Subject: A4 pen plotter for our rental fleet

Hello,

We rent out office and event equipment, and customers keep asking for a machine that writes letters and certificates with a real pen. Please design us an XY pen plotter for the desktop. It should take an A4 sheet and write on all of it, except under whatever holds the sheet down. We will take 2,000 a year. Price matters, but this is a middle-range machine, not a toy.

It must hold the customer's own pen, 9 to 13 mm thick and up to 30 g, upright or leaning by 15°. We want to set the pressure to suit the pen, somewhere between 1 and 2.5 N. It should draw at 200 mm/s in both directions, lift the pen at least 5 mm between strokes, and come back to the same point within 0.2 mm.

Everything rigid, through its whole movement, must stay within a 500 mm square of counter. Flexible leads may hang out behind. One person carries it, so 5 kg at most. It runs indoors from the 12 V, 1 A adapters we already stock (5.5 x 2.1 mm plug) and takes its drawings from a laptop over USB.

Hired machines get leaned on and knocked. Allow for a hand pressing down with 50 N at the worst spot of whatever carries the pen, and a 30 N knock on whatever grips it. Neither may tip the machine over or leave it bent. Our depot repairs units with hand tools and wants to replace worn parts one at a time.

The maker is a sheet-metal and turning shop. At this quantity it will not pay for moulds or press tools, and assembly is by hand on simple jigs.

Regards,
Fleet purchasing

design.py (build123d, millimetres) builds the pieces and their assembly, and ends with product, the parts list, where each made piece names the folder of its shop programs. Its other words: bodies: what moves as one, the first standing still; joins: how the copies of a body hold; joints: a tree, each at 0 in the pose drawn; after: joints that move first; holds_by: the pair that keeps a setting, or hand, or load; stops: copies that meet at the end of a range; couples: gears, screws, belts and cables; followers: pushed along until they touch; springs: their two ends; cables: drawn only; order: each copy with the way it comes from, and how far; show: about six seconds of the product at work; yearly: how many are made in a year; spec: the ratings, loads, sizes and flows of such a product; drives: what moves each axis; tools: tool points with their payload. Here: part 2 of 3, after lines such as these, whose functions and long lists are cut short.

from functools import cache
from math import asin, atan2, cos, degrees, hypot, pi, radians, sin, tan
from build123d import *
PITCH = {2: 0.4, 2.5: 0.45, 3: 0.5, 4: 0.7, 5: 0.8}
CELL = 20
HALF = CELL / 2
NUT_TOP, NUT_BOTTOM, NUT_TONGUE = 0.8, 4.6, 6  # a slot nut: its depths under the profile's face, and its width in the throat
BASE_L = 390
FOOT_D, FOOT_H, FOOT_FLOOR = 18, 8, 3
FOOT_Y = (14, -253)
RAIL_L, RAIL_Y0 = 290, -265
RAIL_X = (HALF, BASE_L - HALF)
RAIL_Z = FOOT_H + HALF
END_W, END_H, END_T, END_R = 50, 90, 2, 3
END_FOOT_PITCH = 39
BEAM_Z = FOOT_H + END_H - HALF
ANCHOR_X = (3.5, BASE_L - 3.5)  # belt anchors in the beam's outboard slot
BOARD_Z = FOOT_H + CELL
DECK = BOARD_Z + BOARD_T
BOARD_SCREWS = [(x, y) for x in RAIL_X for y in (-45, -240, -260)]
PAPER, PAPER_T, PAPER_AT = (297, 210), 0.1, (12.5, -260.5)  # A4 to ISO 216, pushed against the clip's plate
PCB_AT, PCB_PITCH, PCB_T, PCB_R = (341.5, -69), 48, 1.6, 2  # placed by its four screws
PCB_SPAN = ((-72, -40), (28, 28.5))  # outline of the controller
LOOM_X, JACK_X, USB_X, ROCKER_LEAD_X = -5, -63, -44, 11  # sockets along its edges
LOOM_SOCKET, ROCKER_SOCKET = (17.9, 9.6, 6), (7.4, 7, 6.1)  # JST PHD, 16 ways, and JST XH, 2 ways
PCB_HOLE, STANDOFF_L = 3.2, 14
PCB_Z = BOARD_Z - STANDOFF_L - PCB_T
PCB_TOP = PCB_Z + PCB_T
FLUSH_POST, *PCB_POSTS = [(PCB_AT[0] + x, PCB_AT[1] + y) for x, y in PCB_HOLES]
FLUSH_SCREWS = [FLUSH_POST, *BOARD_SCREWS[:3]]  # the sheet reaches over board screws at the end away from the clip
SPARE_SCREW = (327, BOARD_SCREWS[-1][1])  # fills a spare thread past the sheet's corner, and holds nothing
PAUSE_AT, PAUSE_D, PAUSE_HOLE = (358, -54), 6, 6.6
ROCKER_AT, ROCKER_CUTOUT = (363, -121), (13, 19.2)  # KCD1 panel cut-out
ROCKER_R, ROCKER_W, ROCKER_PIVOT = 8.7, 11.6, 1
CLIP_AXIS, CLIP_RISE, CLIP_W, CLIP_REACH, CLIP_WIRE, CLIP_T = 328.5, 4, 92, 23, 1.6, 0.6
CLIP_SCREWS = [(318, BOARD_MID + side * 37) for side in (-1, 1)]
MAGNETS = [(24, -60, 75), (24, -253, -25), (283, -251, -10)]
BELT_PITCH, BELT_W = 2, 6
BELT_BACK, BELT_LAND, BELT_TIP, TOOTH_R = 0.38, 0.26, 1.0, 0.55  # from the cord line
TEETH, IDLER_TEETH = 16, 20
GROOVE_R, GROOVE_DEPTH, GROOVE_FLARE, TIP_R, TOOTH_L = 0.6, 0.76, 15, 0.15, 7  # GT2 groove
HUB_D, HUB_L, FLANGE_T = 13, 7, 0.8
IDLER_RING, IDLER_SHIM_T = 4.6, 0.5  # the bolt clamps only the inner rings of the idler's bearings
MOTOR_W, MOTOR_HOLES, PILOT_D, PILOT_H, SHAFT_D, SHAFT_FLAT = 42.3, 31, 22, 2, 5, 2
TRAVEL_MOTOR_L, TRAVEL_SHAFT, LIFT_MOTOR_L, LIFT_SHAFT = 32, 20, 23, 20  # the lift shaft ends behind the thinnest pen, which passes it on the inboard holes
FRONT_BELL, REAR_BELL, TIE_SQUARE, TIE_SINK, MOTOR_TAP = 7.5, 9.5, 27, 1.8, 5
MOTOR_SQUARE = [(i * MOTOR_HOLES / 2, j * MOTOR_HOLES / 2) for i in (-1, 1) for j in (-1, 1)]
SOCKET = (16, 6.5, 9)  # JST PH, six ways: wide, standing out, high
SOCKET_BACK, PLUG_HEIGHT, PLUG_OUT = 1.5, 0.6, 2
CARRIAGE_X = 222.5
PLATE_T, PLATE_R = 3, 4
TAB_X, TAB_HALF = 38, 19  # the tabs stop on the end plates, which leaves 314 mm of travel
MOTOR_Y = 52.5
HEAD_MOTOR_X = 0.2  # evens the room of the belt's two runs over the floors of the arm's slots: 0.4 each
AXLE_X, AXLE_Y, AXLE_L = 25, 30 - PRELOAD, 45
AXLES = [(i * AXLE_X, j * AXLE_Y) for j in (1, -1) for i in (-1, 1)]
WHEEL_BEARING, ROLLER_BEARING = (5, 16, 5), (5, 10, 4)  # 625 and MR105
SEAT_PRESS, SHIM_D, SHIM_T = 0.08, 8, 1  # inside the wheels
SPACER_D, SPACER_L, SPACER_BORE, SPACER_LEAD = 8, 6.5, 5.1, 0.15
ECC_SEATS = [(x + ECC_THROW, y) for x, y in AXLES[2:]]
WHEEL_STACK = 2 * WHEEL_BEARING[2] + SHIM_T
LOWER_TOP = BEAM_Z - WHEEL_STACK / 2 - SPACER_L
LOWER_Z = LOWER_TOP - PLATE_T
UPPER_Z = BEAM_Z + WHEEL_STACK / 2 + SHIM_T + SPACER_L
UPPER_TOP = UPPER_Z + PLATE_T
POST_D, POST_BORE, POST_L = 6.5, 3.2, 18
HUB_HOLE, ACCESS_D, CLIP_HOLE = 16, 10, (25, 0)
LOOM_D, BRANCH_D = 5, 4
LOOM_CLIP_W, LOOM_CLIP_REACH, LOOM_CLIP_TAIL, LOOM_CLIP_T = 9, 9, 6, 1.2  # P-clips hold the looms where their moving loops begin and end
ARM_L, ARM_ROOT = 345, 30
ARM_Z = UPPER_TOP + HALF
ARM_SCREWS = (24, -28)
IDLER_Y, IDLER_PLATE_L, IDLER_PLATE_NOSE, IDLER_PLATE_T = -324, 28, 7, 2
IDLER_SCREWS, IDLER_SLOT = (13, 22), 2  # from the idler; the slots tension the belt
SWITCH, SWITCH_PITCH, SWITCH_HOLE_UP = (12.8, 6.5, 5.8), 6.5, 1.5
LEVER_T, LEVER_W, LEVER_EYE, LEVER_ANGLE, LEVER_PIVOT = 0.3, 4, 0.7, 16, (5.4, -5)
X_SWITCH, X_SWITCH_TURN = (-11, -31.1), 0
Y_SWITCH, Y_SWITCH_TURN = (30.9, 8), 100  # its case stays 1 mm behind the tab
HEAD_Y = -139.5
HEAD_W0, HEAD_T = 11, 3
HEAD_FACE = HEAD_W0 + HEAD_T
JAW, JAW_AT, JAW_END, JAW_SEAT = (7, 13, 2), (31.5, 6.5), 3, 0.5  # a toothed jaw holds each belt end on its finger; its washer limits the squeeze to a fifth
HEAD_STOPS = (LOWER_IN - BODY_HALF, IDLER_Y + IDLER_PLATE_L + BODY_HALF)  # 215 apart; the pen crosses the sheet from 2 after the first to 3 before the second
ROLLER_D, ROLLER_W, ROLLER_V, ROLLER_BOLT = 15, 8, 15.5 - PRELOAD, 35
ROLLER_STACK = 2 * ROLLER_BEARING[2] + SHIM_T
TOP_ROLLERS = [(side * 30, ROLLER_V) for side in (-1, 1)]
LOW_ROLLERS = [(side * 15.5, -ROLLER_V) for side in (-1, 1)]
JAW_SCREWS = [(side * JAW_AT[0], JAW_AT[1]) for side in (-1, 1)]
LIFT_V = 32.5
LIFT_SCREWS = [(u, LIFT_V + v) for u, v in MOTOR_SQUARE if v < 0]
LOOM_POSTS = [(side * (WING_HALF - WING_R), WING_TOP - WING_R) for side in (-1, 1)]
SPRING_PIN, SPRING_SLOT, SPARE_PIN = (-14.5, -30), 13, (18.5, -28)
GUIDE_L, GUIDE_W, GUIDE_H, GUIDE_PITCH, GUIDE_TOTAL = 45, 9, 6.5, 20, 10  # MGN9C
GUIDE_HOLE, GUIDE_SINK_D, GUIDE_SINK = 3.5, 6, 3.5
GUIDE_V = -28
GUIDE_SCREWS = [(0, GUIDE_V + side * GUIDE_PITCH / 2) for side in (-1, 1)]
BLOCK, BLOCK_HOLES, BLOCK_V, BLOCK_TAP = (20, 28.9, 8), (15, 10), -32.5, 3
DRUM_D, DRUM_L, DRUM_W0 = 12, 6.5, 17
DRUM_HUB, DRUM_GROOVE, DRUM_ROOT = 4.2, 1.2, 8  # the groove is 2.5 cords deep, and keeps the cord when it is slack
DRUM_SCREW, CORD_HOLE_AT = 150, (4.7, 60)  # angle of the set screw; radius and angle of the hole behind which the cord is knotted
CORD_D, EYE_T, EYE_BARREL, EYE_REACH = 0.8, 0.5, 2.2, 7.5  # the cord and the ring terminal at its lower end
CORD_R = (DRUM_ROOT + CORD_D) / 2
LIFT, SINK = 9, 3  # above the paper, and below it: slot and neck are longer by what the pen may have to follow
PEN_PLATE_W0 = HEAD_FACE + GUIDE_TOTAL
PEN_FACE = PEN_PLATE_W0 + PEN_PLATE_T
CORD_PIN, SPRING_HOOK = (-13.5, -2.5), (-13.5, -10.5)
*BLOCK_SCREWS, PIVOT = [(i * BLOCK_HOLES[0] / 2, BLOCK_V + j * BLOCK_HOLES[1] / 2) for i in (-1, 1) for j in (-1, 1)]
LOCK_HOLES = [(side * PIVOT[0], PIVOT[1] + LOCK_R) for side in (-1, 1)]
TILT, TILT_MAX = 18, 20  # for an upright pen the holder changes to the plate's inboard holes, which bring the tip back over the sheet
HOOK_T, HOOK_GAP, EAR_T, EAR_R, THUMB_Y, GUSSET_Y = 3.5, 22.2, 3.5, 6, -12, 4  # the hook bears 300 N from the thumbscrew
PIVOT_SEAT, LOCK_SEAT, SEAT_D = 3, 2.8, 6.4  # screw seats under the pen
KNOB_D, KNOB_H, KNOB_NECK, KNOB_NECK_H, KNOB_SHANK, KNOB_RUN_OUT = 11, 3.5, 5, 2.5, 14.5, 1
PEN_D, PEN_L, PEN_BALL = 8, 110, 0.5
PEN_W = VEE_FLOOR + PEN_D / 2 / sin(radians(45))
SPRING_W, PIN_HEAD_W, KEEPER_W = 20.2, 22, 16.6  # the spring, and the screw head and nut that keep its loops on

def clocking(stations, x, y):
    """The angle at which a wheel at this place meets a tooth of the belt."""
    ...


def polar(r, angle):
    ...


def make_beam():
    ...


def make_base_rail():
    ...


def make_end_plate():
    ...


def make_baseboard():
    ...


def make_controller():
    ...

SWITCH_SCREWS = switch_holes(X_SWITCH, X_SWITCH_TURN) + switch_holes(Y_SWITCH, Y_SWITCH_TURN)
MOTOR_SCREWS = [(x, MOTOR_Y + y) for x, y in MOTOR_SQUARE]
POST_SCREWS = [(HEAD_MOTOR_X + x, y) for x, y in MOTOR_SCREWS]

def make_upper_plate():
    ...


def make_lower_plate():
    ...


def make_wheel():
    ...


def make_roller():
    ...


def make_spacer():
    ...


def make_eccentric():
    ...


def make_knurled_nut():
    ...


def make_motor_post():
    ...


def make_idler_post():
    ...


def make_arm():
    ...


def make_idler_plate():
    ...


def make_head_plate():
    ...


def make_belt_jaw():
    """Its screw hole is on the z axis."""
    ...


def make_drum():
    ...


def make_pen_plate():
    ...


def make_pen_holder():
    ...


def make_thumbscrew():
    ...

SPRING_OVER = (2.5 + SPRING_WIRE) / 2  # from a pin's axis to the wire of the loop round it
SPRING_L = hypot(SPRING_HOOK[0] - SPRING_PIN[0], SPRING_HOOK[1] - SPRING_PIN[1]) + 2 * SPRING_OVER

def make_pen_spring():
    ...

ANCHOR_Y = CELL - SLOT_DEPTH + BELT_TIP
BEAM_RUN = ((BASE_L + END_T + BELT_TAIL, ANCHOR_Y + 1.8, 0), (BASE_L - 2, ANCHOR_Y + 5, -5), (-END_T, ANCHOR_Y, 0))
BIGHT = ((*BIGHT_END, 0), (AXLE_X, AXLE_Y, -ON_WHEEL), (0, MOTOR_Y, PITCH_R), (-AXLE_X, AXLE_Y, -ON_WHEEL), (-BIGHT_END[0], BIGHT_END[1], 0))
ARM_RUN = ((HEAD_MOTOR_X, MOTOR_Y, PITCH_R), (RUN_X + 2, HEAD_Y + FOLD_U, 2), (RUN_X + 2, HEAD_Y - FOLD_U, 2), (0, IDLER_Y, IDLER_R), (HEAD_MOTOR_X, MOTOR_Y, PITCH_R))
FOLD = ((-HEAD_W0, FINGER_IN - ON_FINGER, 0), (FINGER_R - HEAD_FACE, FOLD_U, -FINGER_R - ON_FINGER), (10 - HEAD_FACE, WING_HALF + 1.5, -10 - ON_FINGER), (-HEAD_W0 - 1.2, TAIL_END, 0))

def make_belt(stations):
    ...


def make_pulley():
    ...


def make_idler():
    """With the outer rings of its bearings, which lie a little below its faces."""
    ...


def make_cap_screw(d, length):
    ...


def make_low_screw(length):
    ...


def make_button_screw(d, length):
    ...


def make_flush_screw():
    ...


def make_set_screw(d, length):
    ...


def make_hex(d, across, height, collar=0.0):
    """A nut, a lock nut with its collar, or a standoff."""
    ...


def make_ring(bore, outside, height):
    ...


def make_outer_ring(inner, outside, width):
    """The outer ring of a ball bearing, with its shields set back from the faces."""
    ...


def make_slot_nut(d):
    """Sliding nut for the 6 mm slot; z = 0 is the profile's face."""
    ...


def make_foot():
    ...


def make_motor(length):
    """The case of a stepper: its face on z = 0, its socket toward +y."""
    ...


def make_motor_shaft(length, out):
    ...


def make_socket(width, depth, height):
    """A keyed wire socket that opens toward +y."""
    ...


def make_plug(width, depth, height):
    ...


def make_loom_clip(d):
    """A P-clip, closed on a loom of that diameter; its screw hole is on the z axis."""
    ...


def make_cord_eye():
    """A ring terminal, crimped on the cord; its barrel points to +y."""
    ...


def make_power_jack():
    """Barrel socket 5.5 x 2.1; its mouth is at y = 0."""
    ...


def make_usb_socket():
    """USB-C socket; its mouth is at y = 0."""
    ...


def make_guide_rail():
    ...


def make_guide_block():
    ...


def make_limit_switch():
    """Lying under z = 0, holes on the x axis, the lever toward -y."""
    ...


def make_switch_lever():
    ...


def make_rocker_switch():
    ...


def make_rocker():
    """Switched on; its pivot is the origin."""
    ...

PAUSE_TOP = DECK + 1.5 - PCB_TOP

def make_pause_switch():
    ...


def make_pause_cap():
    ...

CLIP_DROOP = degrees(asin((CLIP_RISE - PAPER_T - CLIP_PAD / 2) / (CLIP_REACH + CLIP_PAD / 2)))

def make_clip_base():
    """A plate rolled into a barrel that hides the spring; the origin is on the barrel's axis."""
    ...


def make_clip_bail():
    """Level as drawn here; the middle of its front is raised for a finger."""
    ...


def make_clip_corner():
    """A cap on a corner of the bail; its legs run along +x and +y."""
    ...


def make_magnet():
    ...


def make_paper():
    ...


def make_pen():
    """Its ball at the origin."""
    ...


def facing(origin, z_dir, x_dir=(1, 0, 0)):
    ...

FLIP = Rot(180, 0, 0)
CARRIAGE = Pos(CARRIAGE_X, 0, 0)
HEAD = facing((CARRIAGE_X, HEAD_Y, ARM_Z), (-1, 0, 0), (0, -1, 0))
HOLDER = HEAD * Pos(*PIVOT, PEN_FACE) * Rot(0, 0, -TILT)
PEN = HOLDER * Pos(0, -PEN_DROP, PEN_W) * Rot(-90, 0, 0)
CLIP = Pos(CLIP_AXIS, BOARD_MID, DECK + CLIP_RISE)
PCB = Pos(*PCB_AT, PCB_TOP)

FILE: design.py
LOOM_PLACE = PCB * Pos(LOOM_X, PCB_SPAN[0][1] + LOOM_SOCKET[1]) * Rot(0, 0, 180)
ROCKER_LEAD = PCB * Pos(ROCKER_LEAD_X, PCB_SPAN[0][1] + ROCKER_SOCKET[1]) * Rot(0, 0, 180)
ROCKER_PLACE = Pos(*ROCKER_AT, DECK + ROCKER_PIVOT)
BAIL = CLIP * Rot(0, -CLIP_DROOP, 0)
ENDS = [facing((0, 0, FOOT_H), (-1, 0, 0), (0, -1, 0)), facing((BASE_L, 0, FOOT_H), (1, 0, 0), (0, 1, 0))]
FEET = [Pos(x, y) for x in RAIL_X for y in FOOT_Y]
RAIL_NUTS = [end * Pos(side * END_FOOT_PITCH / 2, HALF) for end in ENDS for side in (-1, 1)]
ANCHORS = [facing((x, CELL, BEAM_Z), (0, 1, 0)) for x in ANCHOR_X]
ALONG_Y = Rot(0, 0, 90)
ARM_NUTS = [CARRIAGE * Pos(0, y, UPPER_TOP) * FLIP for y in ARM_SCREWS]
IDLER_NUTS = [CARRIAGE * Pos(0, IDLER_Y + y, UPPER_TOP) * FLIP for y in IDLER_SCREWS]
WHEELS = [CARRIAGE * Pos(*axle, BEAM_Z) for axle in AXLES]
ROLLERS = [HEAD * Pos(*at) for at in TOP_ROLLERS + LOW_ROLLERS]
WHEEL_RINGS = [at * Pos(0, 0, z) for at in WHEELS for z in (-WHEEL_STACK / 2, SHIM_T / 2)]
ROLLER_RINGS = [at * Pos(0, 0, z) for at in ROLLERS for z in (-ROLLER_STACK / 2, SHIM_T / 2)]
Y_MOTOR = CARRIAGE * Pos(0, MOTOR_Y, LOWER_Z) * Rot(0, 0, -90)
X_MOTOR = CARRIAGE * Pos(HEAD_MOTOR_X, MOTOR_Y, UPPER_TOP + POST_L) * Rot(0, 0, -90) * Rot(0, 180, 0)
LIFT_MOTOR = HEAD * Pos(0, LIFT_V, HEAD_W0) * Rot(0, 0, 90)
MOTORS = [(Y_MOTOR, TRAVEL_MOTOR_L), (X_MOTOR, TRAVEL_MOTOR_L), (LIFT_MOTOR, LIFT_MOTOR_L)]
SOCKETS = [at * Pos(0, MOTOR_W / 2, -length) for at, length in MOTORS]
TIES = [at * Pos(0, 0, TIE_SINK - length) * FLIP * tie for at, length in MOTORS for tie in GridLocations(TIE_SQUARE, TIE_SQUARE, 2, 2).locations]
Y_PULLEY = CARRIAGE * Pos(0, MOTOR_Y, BEAM_Z - TOOTH_L / 2) * Rot(0, 0, clocking(BIGHT, 0, MOTOR_Y))
X_PULLEY = CARRIAGE * Pos(HEAD_MOTOR_X, MOTOR_Y, ARM_Z - TOOTH_L / 2) * Rot(0, 0, clocking(ARM_RUN, HEAD_MOTOR_X, MOTOR_Y))
IDLER = CARRIAGE * Pos(0, IDLER_Y, ARM_Z - TOOTH_L / 2) * Rot(0, 0, clocking(ARM_RUN, 0, IDLER_Y))
IDLER_TOP = ARM_Z + TOOTH_L / 2 + FLANGE_T
SWITCHES = [CARRIAGE * Location((*at, LOWER_Z), turn) for at, turn in ((X_SWITCH, X_SWITCH_TURN), (Y_SWITCH, Y_SWITCH_TURN))]
FOLDS = [CARRIAGE * Pos(0, HEAD_Y, ARM_Z) * Rot(turn, 0, 0) for turn in (0, 180)]
JAWS = [HEAD * Pos(*at, HEAD_FACE + JAW_SEAT) for at in JAW_SCREWS]
DRUM = HEAD * Pos(0, LIFT_V, DRUM_W0)
OUTWARD = Rot(0, 90, 0)
CORD_SLANT = degrees(atan2(-CORD_PIN[0], LIFT_V - CORD_PIN[1]) - asin(CORD_R / hypot(CORD_PIN[0], LIFT_V - CORD_PIN[1])))
CORD_EYE = HEAD * Pos(*CORD_PIN, PEN_PLATE_W0) * Rot(0, 0, -CORD_SLANT) * Rot(0, 180, 0)
BOARD_CLIP = Pos(*CLIP_SCREWS[0], BOARD_Z) * FLIP
RAIL_CLIP = facing((BASE_L - CELL, FOOT_Y[0], RAIL_Z), (-1, 0, 0), (0, 0, 1))
CARRIAGE_CLIP = CARRIAGE * Pos(*MOTOR_SCREWS[-1], LOWER_TOP)
BRANCH_CLIP = CARRIAGE * Pos(*CLIP_HOLE, UPPER_TOP)
ON_CLIP = Pos(0, 0, LOOM_CLIP_T)
SPRING_SLANT = degrees(atan2(SPRING_HOOK[0] - SPRING_PIN[0], SPRING_HOOK[1] - SPRING_PIN[1]))
SPRING = HEAD * Pos(*SPRING_PIN, SPRING_W) * Rot(0, 0, -SPRING_SLANT) * Rot(-90, 0, 0) * Pos(0, 0, -SPRING_OVER)

if __name__ == "__main__":
    m3x6, m3_nut = make_button_screw(3, 6), make_hex(3, 5.5, 2.4)
    spacer, shim, pin_nut = make_spacer(), make_ring(5, SHIM_D, SHIM_T), make_hex(2.5, 5, 2)
    assembly = Compound(children=[
        *[facing((x, RAIL_Y0, RAIL_Z), (0, 1, 0)) * make_base_rail() for x in RAIL_X],  # Base rail
        facing((0, 0, BEAM_Z), (1, 0, 0), (0, 1, 0)) * make_beam(),  # Beam-1
        *[end * make_end_plate() for end in ENDS],  # End plate
        *[end * Pos(side * HALF, END_H - HALF, END_T) * make_cap_screw(5, 12) for end in ENDS for side in (-1, 1)],  # Beam screw
        *[at * Pos(0, 0, END_T + SHIM_T) * make_cap_screw(5, 8) for at in RAIL_NUTS],  # Rail screw
        *[at * make_slot_nut(5) for at in RAIL_NUTS + [at * ALONG_Y for at in ARM_NUTS]],  # Slot nut M5
        *[at * make_foot() for at in FEET],  # Foot
        *[at * Pos(0, 0, FOOT_H - FOOT_FLOOR) * FLIP * make_button_screw(4, 8) for at in FEET],  # Foot screw
        *[at * make_slot_nut(4) for at in [at * Pos(0, 0, FOOT_H) * FLIP * ALONG_Y for at in FEET] + ANCHORS],  # Slot nut M4
        Pos(0, 0, BOARD_Z) * make_baseboard(),  # Baseboard-1
        *[Pos(*at, DECK) * m3x6 for at in [*BOARD_SCREWS[3:], *PCB_POSTS, SPARE_SCREW]],  # Board screw
        *[at * ALONG_Y * make_slot_nut(3) for at in [Pos(*at, BOARD_Z) for at in BOARD_SCREWS] + IDLER_NUTS + [RAIL_CLIP]],  # Slot nut M3
        *[Pos(*at, DECK - 0.1) * make_flush_screw() for at in FLUSH_SCREWS],  # Flush screw
        *[Pos(*at, PCB_TOP) * make_hex(3, 4.7, STANDOFF_L) for at in [FLUSH_POST, *PCB_POSTS]],  # Standoff
        Pos(*PCB_AT, PCB_Z) * make_controller(),  # Controller-1
        *[Pos(*at, PCB_Z) * FLIP * m3x6 for at in [FLUSH_POST, *PCB_POSTS]],  # Controller screw
        PCB * Pos(JACK_X, PCB_SPAN[1][1]) * make_power_jack(),  # Power jack-1
        PCB * Pos(USB_X, PCB_SPAN[1][1]) * make_usb_socket(),  # USB socket-1
        LOOM_PLACE * make_socket(*LOOM_SOCKET),  # Loom socket-1
        LOOM_PLACE * make_plug(*LOOM_SOCKET),  # Loom plug-1
        ROCKER_LEAD * make_socket(*ROCKER_SOCKET),  # Rocker socket-1
        ROCKER_LEAD * make_plug(*ROCKER_SOCKET),  # Rocker plug-1
        Pos(*PAUSE_AT, PCB_TOP) * make_pause_switch(),  # Pause switch-1
        Pos(*PAUSE_AT, PCB_TOP + PAUSE_TOP) * make_pause_cap(),  # Pause button-1
        Pos(*ROCKER_AT, DECK) * make_rocker_switch(),  # Power switch-1
        ROCKER_PLACE * make_rocker(),  # Rocker-1
        CLIP * make_clip_base(),  # Clip base-1
        BAIL * make_clip_bail(),  # Clip bail-1
        *[BAIL * Pos(-CLIP_REACH, side * CLIP_W / 2) * Rot(0, 0, turn) * make_clip_corner() for side, turn in ((-1, 0), (1, -90))],  # Clip corner
        *[at * make_button_screw(3, 8) for at in (Pos(*CLIP_SCREWS[0], DECK + CLIP_T), CARRIAGE_CLIP * ON_CLIP)],  # Loom clip screw
        *[at * m3x6 for at in (Pos(*CLIP_SCREWS[1], DECK + CLIP_T), RAIL_CLIP * ON_CLIP)],  # Clip screw
        *[at * make_loom_clip(LOOM_D) for at in (BOARD_CLIP, RAIL_CLIP, CARRIAGE_CLIP)],  # Loom clip
        *[at * m3_nut for at in (BOARD_CLIP * ON_CLIP, Pos(*CLIP_SCREWS[1], BOARD_Z) * FLIP)],  # Clip nut
        Pos(*PAPER_AT, DECK) * make_paper(),  # Paper-1
        *[Location((x, y, DECK + PAPER_T), turn) * make_magnet() for x, y, turn in MAGNETS],  # Magnet
        Pos(0, 0, BEAM_Z) * make_belt(BEAM_RUN),  # Beam belt-1
        *[at * Pos(0, 0, ANCHOR_Y + BELT_BACK - 0.2 + 4 - CELL) * make_set_screw(4, 4) for at in ANCHORS],  # Anchor screw

        CARRIAGE * Pos(0, 0, LOWER_Z) * make_lower_plate(),  # Lower plate-1
        CARRIAGE * Pos(0, 0, UPPER_Z) * make_upper_plate(),  # Upper plate-1
        *[CARRIAGE * Pos(*at, LOWER_Z) * FLIP * make_low_screw(AXLE_L) for at in AXLES],  # Axle
        *[CARRIAGE * Pos(*at, UPPER_TOP) * make_knurled_nut() for at in AXLES],  # Knurled nut
        *[at * make_wheel() for at in WHEELS],  # Wheel
        *[at * make_ring(5, 8.5, WHEEL_BEARING[2]) for at in WHEEL_RINGS],  # Wheel bearing inner
        *[at * make_outer_ring(8.5, *WHEEL_BEARING[1:]) for at in WHEEL_RINGS],  # Wheel bearing outer
        *[at * Pos(0, 0, -SHIM_T / 2) * shim for at in WHEELS + ROLLERS],  # Shim
        *[at * Pos(0, 0, WHEEL_STACK / 2) * shim for at in WHEELS],  # Shim
        *[at * Pos(0, 0, END_T) * shim for at in RAIL_NUTS],  # Shim
        *[CARRIAGE * Pos(*at, UPPER_Z - SPACER_L) * spacer for at in AXLES],  # Spacer
        *[CARRIAGE * Pos(*at, LOWER_TOP) * spacer for at in AXLES[:2]],  # Spacer
        *[CARRIAGE * Pos(*at, LOWER_TOP) * make_eccentric() for at in ECC_SEATS],  # Eccentric
        *[at * make_motor(TRAVEL_MOTOR_L) for at in (Y_MOTOR, X_MOTOR)],  # Travel motor
        Y_PULLEY * Pos(0, 0, LOWER_Z - Y_PULLEY.position.Z) * make_motor_shaft(TRAVEL_MOTOR_L, TRAVEL_SHAFT),  # Travel motor shaft-1
        X_PULLEY * Pos(0, 0, X_MOTOR.position.Z - X_PULLEY.position.Z) * FLIP * make_motor_shaft(TRAVEL_MOTOR_L, TRAVEL_SHAFT),  # Travel motor shaft-2
        *[at * make_button_screw(3, 25) for at in TIES[:8]],  # Travel motor screw
        *[at * make_socket(*SOCKET) for at in SOCKETS[:2]],  # Travel motor socket
        *[at * make_plug(*SOCKET) for at in SOCKETS],  # Motor plug
        *[CARRIAGE * Pos(*at, LOWER_TOP) * m3x6 for at in MOTOR_SCREWS[:-1]],  # Motor screw
        *[CARRIAGE * Pos(*at, UPPER_TOP) * make_motor_post() for at in POST_SCREWS],  # Motor post
        *[CARRIAGE * Pos(*at, UPPER_Z) * FLIP * make_button_screw(3, 25) for at in POST_SCREWS],  # Post screw
        *[at * make_pulley() for at in (Y_PULLEY, X_PULLEY)],  # Pulley
        *[at * Pos(SHAFT_FLAT + 4, 0, -HUB_L / 2) * OUTWARD * make_set_screw(3, 4) for at in (Y_PULLEY, X_PULLEY)],  # Pulley screw
        *[at * make_limit_switch() for at in SWITCHES],  # Limit switch
        *[at * make_switch_lever() for at in SWITCHES],  # Switch lever
        *[CARRIAGE * Pos(*at, LOWER_Z - SWITCH[2]) * FLIP * make_cap_screw(2, 8) for at in SWITCH_SCREWS],  # Switch screw
        BRANCH_CLIP * make_loom_clip(BRANCH_D),  # Branch clip-1
        BRANCH_CLIP * ON_CLIP * make_button_screw(3, 5),  # Branch clip screw-1
        facing((CARRIAGE_X, ARM_ROOT, ARM_Z), (0, -1, 0)) * make_arm(),  # Arm-1
        *[at * Pos(0, 0, PLATE_T) * make_low_screw(8) for at in ARM_NUTS],  # Arm screw
        CARRIAGE * Pos(0, IDLER_Y, UPPER_TOP - IDLER_PLATE_T) * make_idler_plate(),  # Idler plate-1
        *[at * Pos(0, 0, IDLER_PLATE_T) * m3x6 for at in IDLER_NUTS],  # Idler plate screw

        CARRIAGE * Pos(0, IDLER_Y, UPPER_TOP) * make_idler_post(),  # Idler post-1
        IDLER * make_idler(),  # Idler-1
        IDLER * Pos(0, 0, -FLANGE_T) * make_ring(3, IDLER_RING, TOOTH_L + 2 * FLANGE_T),  # Idler bearing inner-1
        CARRIAGE * Pos(0, IDLER_Y, IDLER_TOP) * make_ring(3, 4.5, IDLER_SHIM_T),  # Idler shim-1
        CARRIAGE * Pos(0, IDLER_Y, IDLER_TOP + IDLER_SHIM_T) * make_button_screw(3, 20),  # Idler bolt-1
        CARRIAGE * Pos(0, IDLER_Y, UPPER_TOP - IDLER_PLATE_T) * FLIP * m3_nut,  # Idler nut-1
        CARRIAGE * Pos(0, 0, BEAM_Z) * make_belt(BIGHT),  # Beam belt bight-1
        CARRIAGE * Pos(0, 0, ARM_Z) * make_belt(ARM_RUN),  # Arm belt-1

        HEAD * Pos(0, 0, HEAD_W0) * make_head_plate(),  # Head plate-1
        *[at * Pos(0, 0, HEAD_FACE) * make_low_screw(ROLLER_BOLT) for at in ROLLERS],  # Roller bolt
        *[at * make_roller() for at in ROLLERS],  # Roller
        *[at * make_ring(5, 6.6, ROLLER_BEARING[2]) for at in ROLLER_RINGS],  # Roller bearing inner
        *[at * make_outer_ring(6.6, *ROLLER_BEARING[1:]) for at in ROLLER_RINGS],  # Roller bearing outer
        *[at * Pos(0, 0, ROLLER_STACK / 2) * spacer for at in ROLLERS],  # Spacer
        *[at * Pos(0, 0, -ROLLER_STACK / 2) * FLIP * spacer for at in ROLLERS],  # Spacer
        *[at * Pos(0, 0, -HEAD_W0) * FLIP * make_hex(5, 8, 4.7, 1.5) for at in ROLLERS],  # Lock nut
        LIFT_MOTOR * make_motor(LIFT_MOTOR_L),  # Lift motor-1
        HEAD * Pos(0, LIFT_V, HEAD_W0) * Rot(0, 0, DRUM_SCREW) * make_motor_shaft(LIFT_MOTOR_L, LIFT_SHAFT),  # Lift motor shaft-1
        *[at * make_button_screw(3, 16) for at in TIES[8:]],  # Lift motor screw
        SOCKETS[2] * make_socket(*SOCKET),  # Lift motor socket-1
        *[HEAD * Pos(*at, HEAD_FACE) * m3x6 for at in LIFT_SCREWS],  # Motor screw
        HEAD * Pos(*LOOM_POSTS[0], HEAD_FACE) * make_cap_screw(3, 16),  # Loom post-1
        DRUM * make_drum(),  # Drum-1
        DRUM * Rot(0, 0, DRUM_SCREW) * Pos(SHAFT_FLAT + 4, 0, DRUM_HUB / 2) * OUTWARD * make_set_screw(2.5, 4),  # Drum screw-1
        HEAD * Pos(0, GUIDE_V, HEAD_FACE) * make_guide_rail(),  # Guide rail-1
        *[HEAD * Pos(*at, HEAD_FACE + GUIDE_H - GUIDE_SINK) * make_cap_screw(3, 6) for at in GUIDE_SCREWS],  # Guide screw
        HEAD * Pos(*SPRING_PIN, PIN_HEAD_W) * make_button_screw(2.5, 16),  # Spring pin-1
        HEAD * Pos(*SPARE_PIN, HEAD_W0) * FLIP * make_cap_screw(2.5, 12),  # Spare pin-1
        *[HEAD * at * pin_nut for at in (Pos(*SPRING_PIN, HEAD_FACE), Pos(*SPARE_PIN, HEAD_FACE), Pos(*SPRING_PIN, HEAD_W0) * FLIP)],  # Pin nut
        SPRING * make_pen_spring(),  # Pen spring-1
        *[at * make_belt(FOLD) for at in FOLDS],  # Arm belt end
        *[at * make_belt_jaw() for at in JAWS],  # Belt jaw
        *[at * FLIP * make_ring(2.7, 6, JAW_SEAT) for at in JAWS],  # Jaw washer
        *[at * Pos(0, 0, JAW[2]) * make_button_screw(2.5, 6) for at in JAWS],  # Jaw screw

        HEAD * Pos(0, BLOCK_V, HEAD_FACE) * make_guide_block(),  # Guide block-1
        HEAD * Pos(0, 0, PEN_PLATE_W0) * make_pen_plate(),  # Pen plate-1
        *[HEAD * Pos(*at, PEN_FACE) * make_button_screw(3, 5) for at in BLOCK_SCREWS],  # Block screw
        *[HEAD * Pos(*at, PEN_FACE) * make_cap_screw(2.5, 10) for at in (CORD_PIN, SPRING_HOOK)],  # Hook screw
        CORD_EYE * make_cord_eye(),  # Cord eye-1
        CORD_EYE * Pos(0, 0, EYE_T) * pin_nut,  # Eye nut-1
        HEAD * Pos(*SPRING_HOOK, KEEPER_W) * make_hex(2.5, 5, 1.25),  # Keeper nut-1
        HOLDER * make_pen_holder(),  # Pen holder-1
        HOLDER * Pos(0, 0, PIVOT_SEAT) * make_button_screw(3, 8),  # Pivot screw-1
        HEAD * Pos(*LOCK_HOLES[1], PEN_FACE + LOCK_SEAT) * make_button_screw(3, 5),  # Lock screw-1
        HOLDER * Pos(0, THUMB_Y, PEN_W + PEN_D / 2 + KNOB_SHANK) * make_thumbscrew(),  # Thumbscrew-1
        PEN * make_pen(),  # Pen-1
    ])


# ---------------------------------------------------------------- product

def copies(name, *numbers):
    return [f"{name}-{n}" for n in numbers]


def every(name, count):
    return copies(name, *range(1, count + 1))


def made(folder, material, finish, **words):
    return {"folder": folder, "material": material, "finish": finish, **words}


def bought(name, material, finish, grams, *threads, **words):
    return {"bought": name, "material": material, "finish": finish, "grams": grams, **({"threads": list(threads)} if threads else {}), **words}


def thread(d, z0, z1, at=(0, 0), male=False):
    return {"male": male, "d": d, "pitch": PITCH[d], "from": [*at, z0], "to": [*at, z1]}


def low_screw(length):
    return bought(f"low head socket screw M5x{length}", "bolt steel 23MnB4", "nickel", round(0.9 + 0.14 * length, 1), thread(5, 0, -length, male=True))


def slot_nut(d):
    return bought(f"slot nut M{d} for 20 series profile", "mild steel S235", "nickel", 1.3, thread(d, -NUT_TOP, -NUT_BOTTOM))


def motor_pieces(name, unit, case_grams, shaft_grams):
    return {name: bought(unit, "steel", BLACK, case_grams, *[thread(3, 0, -MOTOR_TAP, at) for at in MOTOR_SQUARE]),
            f"{name} shaft": bought(unit, "steel", "steel", shaft_grams),
            f"{name} screw": bought(unit, "steel", NICKEL, 1.1),
            f"{name} socket": bought(unit, "PA6", "white plastic", 0.6)}


def put(names, way=None, travel=30, **words):
    return {"put": [names] if isinstance(names, str) else names, **({"from": list(way), "travel": travel} if way else {}), **words}


def bearing(name, *numbers):
    return copies(f"{name} bearing inner", *numbers) + copies(f"{name} bearing outer", *numbers)


def motor_unit(name, n):
    return [f"{name}-{n}", f"{name} shaft-{n}", f"{name} socket-{n}", *copies(f"{name} screw", *range(4 * n - 3, 4 * n + 1))]


def wheel_group(name, n, shim, axis):
    back = [-c for c in axis]
    return {"group": f"{name} {n}", "steps": [put(f"{name}-{n}"), put(bearing(name, 2 * n - 1), back, 12), put(f"Shim-{shim}", axis, 12), put(bearing(name, 2 * n), axis, 12)]}


def hinge(name, on, place, **words):
    return {"name": name, "type": "hinge", "on": on, "moves": name, "at": place.position, "axis": place.z_axis.direction, **words}


def on(body, place, *points):
    """Points of a cable on one body, given about a place."""
    return [[body, (place * Pos(*point)).position] for point in points]


def cable(d, finish, *runs):
    return {"d": d, "finish": finish, "through": [point for run in runs for point in run]}


def gripped(body, clip, d, way):
    """A loom's points at both edges of its P-clip, which it passes toward the clip's +y (1) or -y (-1)."""
    return on(body, clip, *[(LOOM_CLIP_REACH, side * way * LOOM_CLIP_W / 2, LOOM_CLIP_T + d / 2) for side in (-1, 1)])


def on_nut(name, nut, way, *steps):
    """A piece with its screws, and their slot nuts started on them, ready to slide into a profile."""
    return {"group": name, "steps": [*steps, put(nut, way, 10)]}


def motor_leads(body, socket, way):
    """The four phase wires: along their way inside the wraps, then fanned out to ways 1, 3, 4 and 6 of the motor's plug."""
    mouth, mid = SOCKET[1] + PLUG_OUT, SOCKET[2] / 2
    return [cable(1, colour, way, on(body, socket, (0.2 * x, WRAP_END[1], mid), (0.8 * x, mouth + 3, mid), (x, mouth, mid)))
            for x, colour in zip((-5, -1, 1, 5), ("#d02020 plastic", "#e0c020 plastic", "black plastic", "#30a0d0 plastic"))]


ABOVE, BELOW, FRONT, REAR, OUTBOARD, TIP = (0, 0, 1), (0, 0, -1), (-1, 0, 0), (1, 0, 0), (0, 1, 0), (0, -1, 0)
STEEL, TURNED_STEEL, PROFILE, ACETAL, BRASS = "steel DC01", "free-cutting steel 11SMnPb30", "aluminium 6063-T6", "acetal (POM)", "brass C360"
ALUMINIUM, STAINLESS = "aluminium 6061-T6", "stainless steel 304"
NICKEL, BLACK, SILVER = "nickel", "black paint", "aluminium"
TRAVEL_MOTOR = "NEMA 17 stepper motor 42 x 32, 1.8 deg, 0.26 N m at 1.2 A"
LIFT_STEPPER = "NEMA 17 stepper motor 42 x 23, 1.8 deg, 0.13 N m at 1 A"
GUIDE, CLIP_UNIT = "miniature linear guide MGN9C on a rail 45 long", "clipboard spring clip 92 mm"
MICROSWITCH, ROCKER, BUTTON = "lever microswitch of D2F-L size, 30 V 1 A", "rocker switch KCD1, 250 V 6 A", "tact switch 6 x 6 with round cap, 12 V 50 mA"
BEAM_BELT, ARM_BELT = "timing belt GT2, 6 wide, 520 off the roll", "timing belt GT2, 6 wide, 800 off the roll"
IDLER_UNIT = "GT2 idler, 20 teeth, two flanges, on two ball bearings, bore 3"
TURN_PER_MM = 360 / (TEETH * BELT_PITCH)
CARRIAGE_RANGE, HEAD_RANGE = [TAB_X - CARRIAGE_X, BASE_L - TAB_X - CARRIAGE_X], [HEAD_Y - y for y in HEAD_STOPS]

FRAME, WRAP = Pos(), "black plastic"
WRAP_END = (0, 15, SOCKET[2] / 2)
SPLIT = (MOTOR_HOLES / 2 + LOOM_CLIP_REACH, 61, LOWER_TOP + LOOM_CLIP_T + LOOM_D / 2)  # where the main loom parts, just past its clip on the carriage
IN_SLOT, CORD_W = RAIL_X[1] - HALF + LOOM_D / 2, DRUM_HUB + DRUM_GROOVE / 2
# From the controller through the clip under the board, and along the rear rail's inner slot to the clip at its end
MAIN_WAY = [*on("frame", LOOM_PLACE, *[(0, LOOM_SOCKET[1] + PLUG_OUT + run, LOOM_SOCKET[2] / 2) for run in (0, 14)]),
            *on("frame", FRAME, (329, -155, 20)), *gripped("frame", BOARD_CLIP, LOOM_D, 1),
            *on("frame", Pos(0, 0, RAIL_Z), (328, -202.5, 5.3), (333, -210.5, 3), (344, -214.5, 1.6), (356, -214.5, 0.7), (366.5, -210.5, 0), (371.8, -202.5, 0), *[(IN_SLOT, y, 0) for y in (-192, -175, -150, -120, -85, -50)],
                (370.5, -33, 0), (367.3, -18, 1.5), (366.3, -4, 6.3)), *gripped("frame", RAIL_CLIP, LOOM_D, 1),
            # Its moving loop is 365 long, stands off the desk above the power and USB leads, and bends to R28 at the front stop
            *on("frame", FRAME, (367, 43, 27), (371, 66, 26), (375, 100, 25), (373, 140, 24), (350, 178, 27)),
            *on("carriage", CARRIAGE, (50, 180, 54), (30.5, 147, 68), (25.5, 120, 75), (24.5, 96, 79)),
            *gripped("carriage", CARRIAGE_CLIP, LOOM_D, -1), *on("carriage", CARRIAGE, SPLIT)]
# Two branches rise beside the rear wheel. The head's one is clipped to the upper plate, and its slack, 255 long, stands in an arch above the arm
RISER = on("carriage", CARRIAGE, (26, 54, 82), (31, 46, 91))
HEAD_WAY = [*RISER, *on("carriage", CARRIAGE, (35.5, 38, 101), (36, 28, 106.5), (34.5, 14, 107.2)), *gripped("carriage", BRANCH_CLIP, BRANCH_D, -1),
            *on("carriage", CARRIAGE, (34.5, -20, 111), (32.5, -31, 122), (27, -35, 136), (22, -29, 151), (17, -18, 164), (9, -9, 176), (-1, -7, 189), (-13, -14, 198)),
            *on("head", CARRIAGE, (-21, -28, 200), (-23, -43, 193), (-18, -54, 182), (-10, -61, 169), (-1, -68, 157), (6, -81, 148), (7.5, -95, 146.5))]
BRANCHES = [("carriage", SOCKETS[0], 3, on("carriage", CARRIAGE, (27, 53, 79.5), (35, 48, 76), (44, 48, 69), (48, 50, 58), (44, 52, 48.5))),
            ("carriage", SOCKETS[1], BRANCH_D, RISER + on("carriage", CARRIAGE, (39, 42, 102), (47, 43, 116), (51, 48, 132), (46, 51.5, 144.5))),
            ("head", SOCKETS[2], BRANCH_D, HEAD_WAY)]
SWITCH_WAY = [(27, 36, 67), (27, 48, 72), (25, 56, 79), SPLIT]
CABLES = [
    # Lift cord: knotted behind the drum, through its hole, round its groove, and crimped in the eye on the pen plate
    cable(CORD_D, "black nylon",
          on("lift rotor", DRUM, *[(*polar(*CORD_HOLE_AT), w) for w in (-1, DRUM_HUB / 2, DRUM_HUB)], *[(*polar(CORD_R, CORD_HOLE_AT[1] + turn), CORD_W) for turn in (15, 40, 65)]),
          on("head", DRUM, (*polar(CORD_R, 180 - CORD_SLANT), CORD_W)),
          on("pen slide", CORD_EYE, *[(0, EYE_REACH + run, EYE_BARREL / 2 + 0.1) for run in (3, -4)])),
    # Main loom, 16 wires of 0.14 mm2, and its three branches
    cable(LOOM_D, WRAP, MAIN_WAY),
    *[cable(d, WRAP, MAIN_WAY[-1:], way, on(body, socket, WRAP_END)) for body, socket, d, way in BRANCHES],
    *[lead for body, socket, _, way in BRANCHES for lead in motor_leads(body, socket, MAIN_WAY + way)],
    cable(1, "black nylon", on("head", HEAD * Pos(*LOOM_POSTS[0]), (2, 0, 0), (0, -2, 0), (-3, -1, -1.5), (-7.5, 4, -8), (-8, 6.8, -10), (-7.5, 9.3, -7.5), (-6.5, 7, -4.5), (0, 2, 0), (2, 0, 0))),
    # Limit switches: two wires each, under the lower plate
    *[cable(1, colour, on("carriage", SWITCHES[0], (x, 5, -2.9), (x, 12, -2.9)), on("carriage", CARRIAGE, (10, 8 - x, 68), (20, 22, 66 + x / 5), *SWITCH_WAY))
      for x, colour in ((-5.08, "#d02020 plastic"), (5.08, "black plastic"))],
    *[cable(1, colour, on("carriage", SWITCHES[1], (x, 5, -2.9), (x, 9, -3.5)), on("carriage", CARRIAGE, (21, 19, 63 + x / 5), *SWITCH_WAY))
      for x, colour in ((-5.08, "#d02020 plastic"), (5.08, "black plastic"))],
    # Rocker, in the 12 V line
    *[cable(1.4, "#d02020 plastic", on("frame", Pos(*ROCKER_AT, DECK), (0, 3.5 * side, -17), (-6, 3.5 * side, -22)),
            on("frame", ROCKER_LEAD * Pos(1.25 * side, ROCKER_SOCKET[1] + PLUG_OUT, ROCKER_SOCKET[2] / 2), (0, 7 - 3 * side, -3), (0, 0, 0))) for side in (-1, 1)],
]

product = {
    "name": "A4 pen plotter with cantilever arm",
    "yearly": 2000,
    "pieces": {
        "Base rail": made("base_rail", PROFILE, SILVER),
        "Beam": made("beam", PROFILE, SILVER),
        "Arm": made("arm", PROFILE, SILVER),
        "End plate": made("end_plate", STEEL, NICKEL),
        "Baseboard": made("baseboard", STEEL, BLACK),
        "Lower plate": made("lower_plate", STEEL, NICKEL),
        "Upper plate": made("upper_plate", STEEL, BLACK),
        "Idler plate": made("idler_plate", STEEL, NICKEL),
        "Head plate": made("head_plate", ALUMINIUM, SILVER),
        "Belt jaw": made("belt_jaw", PROFILE, "black anodised"),
        "Pen plate": made("pen_plate", ALUMINIUM, SILVER),
        "Pen holder": made("pen_holder", ALUMINIUM, "black anodised"),
        "Wheel": made("wheel", ACETAL, "black plastic"),
        "Roller": made("roller", ACETAL, "#b9b4aa plastic"),
        "Motor post": made("motor_post", ACETAL, "white plastic"),
        "Spacer": made("spacer", TURNED_STEEL, NICKEL),
        "Eccentric": made("eccentric", TURNED_STEEL, NICKEL),
        "Knurled nut": made("knurled_nut", TURNED_STEEL, NICKEL),
        "Thumbscrew": made("thumbscrew", TURNED_STEEL, NICKEL, threads=[thread(3, -KNOB_RUN_OUT, -KNOB_SHANK, male=True)]),
        "Idler post": made("idler_post", TURNED_STEEL, NICKEL),
        "Drum": made("drum", ALUMINIUM, "black anodised"),
        "Pen spring": made("pen_spring", STAINLESS, "stainless steel"),
        "Controller": made("controller", "FR4", "black"),
        **{name: {"bought": size, "finish": NICKEL} for name, size in {
            "Beam screw": "ISO4762 M5x12", "Rail screw": "ISO4762 M5x8", "Foot screw": "ISO7380 M4x8", "Board screw": "ISO7380 M3x6",
            "Controller screw": "ISO7380 M3x6", "Clip screw": "ISO7380 M3x6", "Motor screw": "ISO7380 M3x6", "Idler plate screw": "ISO7380 M3x6",
            "Post screw": "ISO7380 M3x25", "Idler bolt": "ISO7380 M3x20", "Block screw": "ISO7380 M3x5", "Lock screw": "ISO7380 M3x5",
            "Pivot screw": "ISO7380 M3x8", "Loom post": "ISO4762 M3x16", "Guide screw": "ISO4762 M3x6", "Hook screw": "ISO4762 M2.5x10",
            "Switch screw": "ISO4762 M2x8", "Spring pin": "ISO7380 M2.5x16", "Spare pin": "ISO4762 M2.5x12", "Anchor screw": "ISO4026 M4x4", "Pulley screw": "ISO4026 M3x4",
            "Drum screw": "ISO4026 M2.5x4", "Jaw screw": "ISO7380 M2.5x6", "Lock nut": "ISO7040 M5", "Idler nut": "ISO4032 M3", "Pin nut": "ISO4032 M2.5",
            "Loom clip screw": "ISO7380 M3x8", "Branch clip screw": "ISO7380 M3x5", "Clip nut": "ISO4032 M3", "Jaw washer": "ISO7089 M2.5",
            "Eye nut": "ISO4032 M2.5", "Keeper nut": "ISO4035 M2.5",
            "Wheel bearing inner": "BEARING 625-2RS", "Wheel bearing outer": "BEARING 625-2RS"}.items()},
        "Axle": low_screw(AXLE_L),
        "Roller bolt": low_screw(ROLLER_BOLT),
        "Arm screw": low_screw(8),
        "Flush screw": bought("countersunk cross recess screw ISO 7046 M3x5", "bolt steel 23MnB4", NICKEL, 0.3, thread(3, -1.3, -5, male=True)),
        **{f"Slot nut M{d}": slot_nut(d) for d in (3, 4, 5)},
        "Standoff": bought("hexagon standoff M3 x 14, tapped through", BRASS, "brass", 1.4, thread(3, 0, STANDOFF_L)),
        "Shim": bought("shim ring 5 x 8 x 1", "mild steel S235", "steel", 0.2),
        "Idler shim": bought("shim ring 3 x 4.5 x 0.5", "mild steel S235", "steel", 0.035),
        "Pulley": bought("GT2 pulley, 16 teeth, two flanges, bore 5", ALUMINIUM, "brass", 3,
                         {"male": False, "d": 3, "pitch": PITCH[3], "from": [SHAFT_D / 2, 0, -HUB_L / 2], "to": [HUB_D / 2, 0, -HUB_L / 2]}),
        "Idler": bought(IDLER_UNIT, ALUMINIUM, "brass", 3),
        "Idler bearing inner": bought(IDLER_UNIT, "bearing steel 100Cr6", "steel", 0.6),
        "Roller bearing inner": bought("ball bearing MR105ZZ 5 x 10 x 4", "bearing steel 100Cr6", "steel", 0.4),
        "Roller bearing outer": bought("ball bearing MR105ZZ 5 x 10 x 4", "bearing steel 100Cr6", "steel", 0.9),
        "Foot": bought("rubber foot 18 x 8, screwed on", "rubber", "black rubber", 2),
        **motor_pieces("Travel motor", TRAVEL_MOTOR, 195, 7.5),
        **motor_pieces("Lift motor", LIFT_STEPPER, 125, 6.5),
        "Motor plug": bought("JST PHR-6 plug, 2 A", "PA6", "#d5e2d8 plastic", 0.3),
        "Power jack": bought("DC power socket 5.5 x 2.1 for circuit boards, 24 V 2.5 A", "PBT-GF30", "black plastic", 1.3),
        "USB socket": bought("USB-C socket for circuit boards, 20 V 3 A", "steel", NICKEL, 1),
        "Loom socket": bought("JST PHD header S16B, 3 A", "PA6", "white plastic", 0.9),
        "Loom plug": bought("JST PHDR-16 plug, 3 A", "PA6", "white plastic", 0.7),
        "Rocker socket": bought("JST XH header S2B, 3 A", "PA6", "white plastic", 0.3),
        "Rocker plug": bought("JST XHP-2 plug, 3 A", "PA6", "white plastic", 0.2),
        "Guide rail": bought(GUIDE, "steel", "steel", 17),
        "Guide block": bought(GUIDE, "steel", "steel", 16, *[thread(3, GUIDE_TOTAL, GUIDE_TOTAL - BLOCK_TAP, (u, v - BLOCK_V)) for u, v in [*BLOCK_SCREWS, PIVOT]]),
        "Limit switch": bought(MICROSWITCH, "PBT-GF30", "#14b432 plastic", 0.5),
        "Switch lever": bought(MICROSWITCH, "stainless spring steel 301", "#14b432 paint", 0.15),
        "Power switch": bought(ROCKER, "PA6", "black plastic", 3),
        "Rocker": bought(ROCKER, "PC", "#d0141e plastic", 1),
        "Pause switch": bought(BUTTON, "PA6", "black plastic", 0.5),
        "Pause button": bought(BUTTON, "ABS", "#f02014 plastic", 0.1),
        "Clip base": bought(CLIP_UNIT, STEEL, "chrome", 16),
        "Clip bail": bought(CLIP_UNIT, "spring steel", "chrome", 5),
        "Clip corner": bought(CLIP_UNIT, "PP", "black plastic", 0.2),
        "Magnet": bought("block magnet 6 x 3 x 3, NdFeB", "steel", NICKEL, 0.4),
        "Beam belt": bought(BEAM_BELT, "rubber CR", "black rubber", 3.5),
        "Beam belt bight": bought(BEAM_BELT, "rubber CR", "black rubber", 1),
        "Arm belt": bought(ARM_BELT, "rubber CR", "black rubber", 7),
        "Arm belt end": bought(ARM_BELT, "rubber CR", "black rubber", 0.2),
        "Cord eye": bought("crimp ring terminal M2.5", "copper", "tin", 0.15),
        "Loom clip": bought("rubber-lined steel P-clip 5 x 9", STEEL, BLACK, 1.5),
        "Branch clip": bought("rubber-lined steel P-clip 4 x 9", STEEL, BLACK, 1.4),
        "Paper": bought("sheet of paper", "card", "white", 5, prop=True),
        "Pen": bought("gel pen", "ABS", "white plastic", 9),
    },
    "bodies": {
        "frame": ["Baseboard-1"],
        "carriage": ["Lower plate-1", "Upper plate-1", "Arm-1", "Idler plate-1", "Idler post-1", "Idler shim-1", "Idler bolt-1", "Idler nut-1", "Arm belt-1", "Beam belt bight-1",
                     *every("Axle", 4), *every("Knurled nut", 4), *every("Wheel bearing inner", 8), *copies("Shim", 1, 2, 3, 4, 9, 10, 11, 12), *every("Spacer", 6),
                     *every("Eccentric", 2), *every("Travel motor", 2), *every("Travel motor screw", 8), *every("Travel motor socket", 2), *every("Motor plug", 2),
                     *every("Motor screw", 3), *every("Motor post", 4), *every("Post screw", 4), *every("Limit switch", 2),
                     *every("Switch screw", 4), *every("Arm screw", 2), *copies("Slot nut M5", 5, 6), *copies("Slot nut M3", 7, 8),
                     *every("Idler plate screw", 2), "Idler bearing inner-1", "Loom clip-3", "Loom clip screw-2", "Branch clip-1", "Branch clip screw-1"],
        "head": ["Head plate-1", "Lift motor-1", "Lift motor socket-1", "Motor plug-3", "Loom post-1", "Guide rail-1", "Pen spring-1", *every("Roller bolt", 4),
                 *every("Roller bearing inner", 8), *copies("Shim", 5, 6, 7, 8), *copies("Spacer", *range(7, 15)), *every("Lock nut", 4),
                 *every("Lift motor screw", 4), *copies("Motor screw", 4, 5), *every("Guide screw", 2), "Spring pin-1", "Spare pin-1", *every("Pin nut", 3),
                 *every("Arm belt end", 2), *every("Belt jaw", 2), *every("Jaw washer", 2), *every("Jaw screw", 2)],
        "pen slide": ["Guide block-1", "Pen plate-1", "Pivot screw-1", "Lock screw-1", *every("Block screw", 3), *every("Hook screw", 2), "Cord eye-1", "Eye nut-1", "Keeper nut-1"],
        "pen holder": ["Pen holder-1", "Thumbscrew-1", "Pen-1"],
        "carriage rotor": ["Travel motor shaft-1", "Pulley-1", "Pulley screw-1"],
        "head rotor": ["Travel motor shaft-2", "Pulley-2", "Pulley screw-2"],
        "lift rotor": ["Lift motor shaft-1", "Drum-1", "Drum screw-1"],
        "head switch": ["Switch lever-1"],
        "carriage switch": ["Switch lever-2"],
        "rocker": ["Rocker-1"],
        "clip bail": ["Clip bail-1", *every("Clip corner", 2)],
        "idler": ["Idler-1"],
        **{f"{name.lower()} {n}": [f"{name}-{n}", *copies(f"{name} bearing outer", 2 * n - 1, 2 * n)] for name in ("Wheel", "Roller") for n in (1, 2, 3, 4)},
    },
    "joins": [
        *[[f"{name} bearing outer-{k}", f"{name}-{(k + 1) // 2}", "press"] for name in ("Wheel", "Roller") for k in range(1, 9)],
        # All plugs are held by their friction catches and come off by hand
        *[[f"Motor plug-{n}", socket, "press"] for n, socket in enumerate([*every("Travel motor socket", 2), "Lift motor socket-1"], 1)],
        ["Loom plug-1", "Loom socket-1", "press"], ["Rocker plug-1", "Rocker socket-1", "press"],
        *[[magnet, "Baseboard-1", "magnet"] for magnet in every("Magnet", 3)],
        *[[f"Belt jaw-{n}", f"Arm belt end-{n}", "clamp"] for n in (1, 2)],
        ["Power switch-1", "Baseboard-1", "snap"],
        ["Paper-1", "Baseboard-1", "rests"],  # clip and magnets press it down as well
        *[[part, "Controller-1", "solder"] for part in ("Pause switch-1", "Power jack-1", "USB socket-1", "Loom socket-1", "Rocker socket-1")],
    ],
    "joints": [
        {"name": "carriage", "type": "slide", "on": "frame", "moves": "carriage", "at": [CARRIAGE_X, 0, BEAM_Z], "axis": REAR, "range": CARRIAGE_RANGE,
         "after": {"pen lift": LIFT}},  # the end of its travel takes the pen over the clip
        {"name": "head", "type": "slide", "on": "carriage", "moves": "head", "at": HEAD.position, "axis": TIP, "range": HEAD_RANGE},
        {"name": "pen lift", "type": "slide", "on": "head", "moves": "pen slide", "at": (HEAD * Pos(0, BLOCK_V, HEAD_FACE + GUIDE_H)).position, "axis": ABOVE, "range": [-SINK, LIFT]},
        {"name": "pen tilt", "type": "hinge", "on": "pen slide", "moves": "pen holder", "at": HOLDER.position, "axis": FRONT, "range": [TILT - TILT_MAX, TILT],
         "holds_by": ["Lock screw-1", "Pen holder-1"], "after": {"pen lift": LIFT}},
        {"name": "power", "type": "hinge", "on": "frame", "moves": "rocker", "at": ROCKER_PLACE.position, "axis": REAR, "range": [0, 35], "holds_by": ["Rocker-1", "Power switch-1"]},
        {"name": "paper clip", "type": "hinge", "on": "frame", "moves": "clip bail", "at": CLIP.position, "axis": OUTBOARD, "range": [0, 40], "holds_by": "hand"},
        hinge("carriage rotor", "carriage", Y_PULLEY), hinge("head rotor", "carriage", X_PULLEY), hinge("idler", "carriage", IDLER), hinge("lift rotor", "head", DRUM),
        *[hinge(name, "carriage", at * Pos(*LEVER_PIVOT, -SWITCH[2] / 2), range=[-LEVER_ANGLE, 0]) for name, at in zip(("head switch", "carriage switch"), SWITCHES)],
        *[hinge(f"wheel {n}", "carriage", at) for n, at in enumerate(WHEELS, 1)],
        *[hinge(f"roller {n}", "head", at) for n, at in enumerate(ROLLERS, 1)],
    ],
    "stops": [
        *[{"joint": "carriage", "at": at, "between": ["Lower plate-1", stop]} for at, stop in zip(CARRIAGE_RANGE, every("End plate", 2))],
        *[{"joint": "head", "at": at, "between": ["Head plate-1", stop]} for at, stop in zip(HEAD_RANGE, ("Lower plate-1", "Idler plate-1"))],
    ],
    "couples": [
        {"follows": "carriage rotor", "drive": "carriage", "ratio": TURN_PER_MM, "between": ["Pulley-1", "Beam belt-1"], "belt": "Beam belt bight-1"},
        {"follows": "head rotor", "drive": "head", "ratio": TURN_PER_MM, "between": ["Pulley-2", "Arm belt end-1"], "belt": "Arm belt-1"},
        {"follows": "idler", "drive": "head rotor", "ratio": TEETH / IDLER_TEETH, "between": ["Idler-1", "Pulley-2"], "belt": "Arm belt-1"},
        # The cord only lifts, and slants by 14 degrees; weight and spring lower the pen, and press it on with 0.67 to 3.11 N
        {"follows": "lift rotor", "drive": "pen lift", "ratio": -degrees(1 / CORD_R), "cable": True},
        *[{"follows": f"wheel {n}", "drive": "carriage", "between": [f"Wheel-{n}", "Beam-1"], "friction": True} for n in (1, 2, 3, 4)],
        *[{"follows": f"roller {n}", "drive": "head", "between": [f"Roller-{n}", "Arm-1"], "friction": True} for n in (1, 2, 3, 4)],
    ],

    "drives": [
        {"joint": "carriage", "by": ["Travel motor-1", "Travel motor shaft-1"], "rated": 16, "peak": 23, "speed": 200},
        {"joint": "head", "by": ["Travel motor-2", "Travel motor shaft-2"], "rated": 16, "peak": 23, "speed": 200},
        {"joint": "pen lift", "by": ["Lift motor-1", "Lift motor shaft-1"], "rated": 7, "peak": 10, "speed": 100},
    ],
    "tools": [{"on": "Pen holder-1", "at": PEN.position, "payload_kg": 0.03}],
    "followers": [{"joint": "head switch", "between": ["Switch lever-1", "Head plate-1"], "toward": 1},
                  {"joint": "carriage switch", "between": ["Switch lever-2", "End plate-2"], "toward": 1}],
    "springs": [{"copy": "Pen spring-1", "from": ["head", SPRING.position], "to": ["pen slide", (SPRING * Pos(0, 0, SPRING_L)).position]}],
    # 12 V, 1 A from the plug-in adapter: jack, fuse and rocker, then the three A4988 drivers (0.55 A a phase, 1/16 step).
    # 3.3 V, 0.5 A at most, from a step-down converter: ESP32 controller with its radio, USB bridge and the drivers' logic.
    # The USB-C socket leads to the bridge, with 5.1 kilohm from each of its two CC pins to ground.
    # Carriage motor: driver A1, main loom, lower lead. Head motor: driver A2, main loom, upper lead. Lift motor: driver A3, main loom, head loom.
    # Both limit switches: inputs with pull-ups, main loom, two wires each. Pause button: an input, on the board. The rocker cuts all drives.
    "cables": CABLES,
    # Carriage and head are stacked on fixtures that hold their axles and the motor posts. The drivers' currents are set before the controller is fitted.
    "order": [
        {"group": "controller", "steps": [put("Controller-1"), put(["Pause switch-1", "Pause button-1"], ABOVE), put(["Power jack-1", "USB socket-1", "Loom socket-1", "Rocker socket-1"], ABOVE),
                                          put(every("Standoff", 4), ABOVE), put(every("Controller screw", 4), BELOW)]},
        put("Baseboard-1"), put(["Power switch-1", "Rocker-1"], ABOVE), put(["Clip base-1", "Clip bail-1", *every("Clip corner", 2)], ABOVE),
        put(["Loom clip screw-1", "Clip screw-1"], ABOVE), put("Loom clip-1", BELOW), put(every("Clip nut", 2), BELOW),
        put("@controller", BELOW), put([*every("Flush screw", 4), *every("Board screw", 7)], ABOVE), put(["Rocker plug-1", "Loom plug-1"], TIP, 12),
        put(every("Slot nut M3", 6), BELOW, 10), put(every("Base rail", 2), TIP, RAIL_L),
        *[on_nut(f"foot {n}", f"Slot nut M4-{n}", ABOVE, put(f"Foot-{n}"), put(f"Foot screw-{n}", BELOW)) for n in (1, 2, 3, 4)],
        *[put(f"@foot {n}", way) for n, way in enumerate((OUTBOARD, TIP, OUTBOARD, TIP), 1)],
        on_nut("rail clip", "Slot nut M3-9", REAR, put("Loom clip-2"), put("Clip screw-2", FRONT)), put("@rail clip", OUTBOARD),
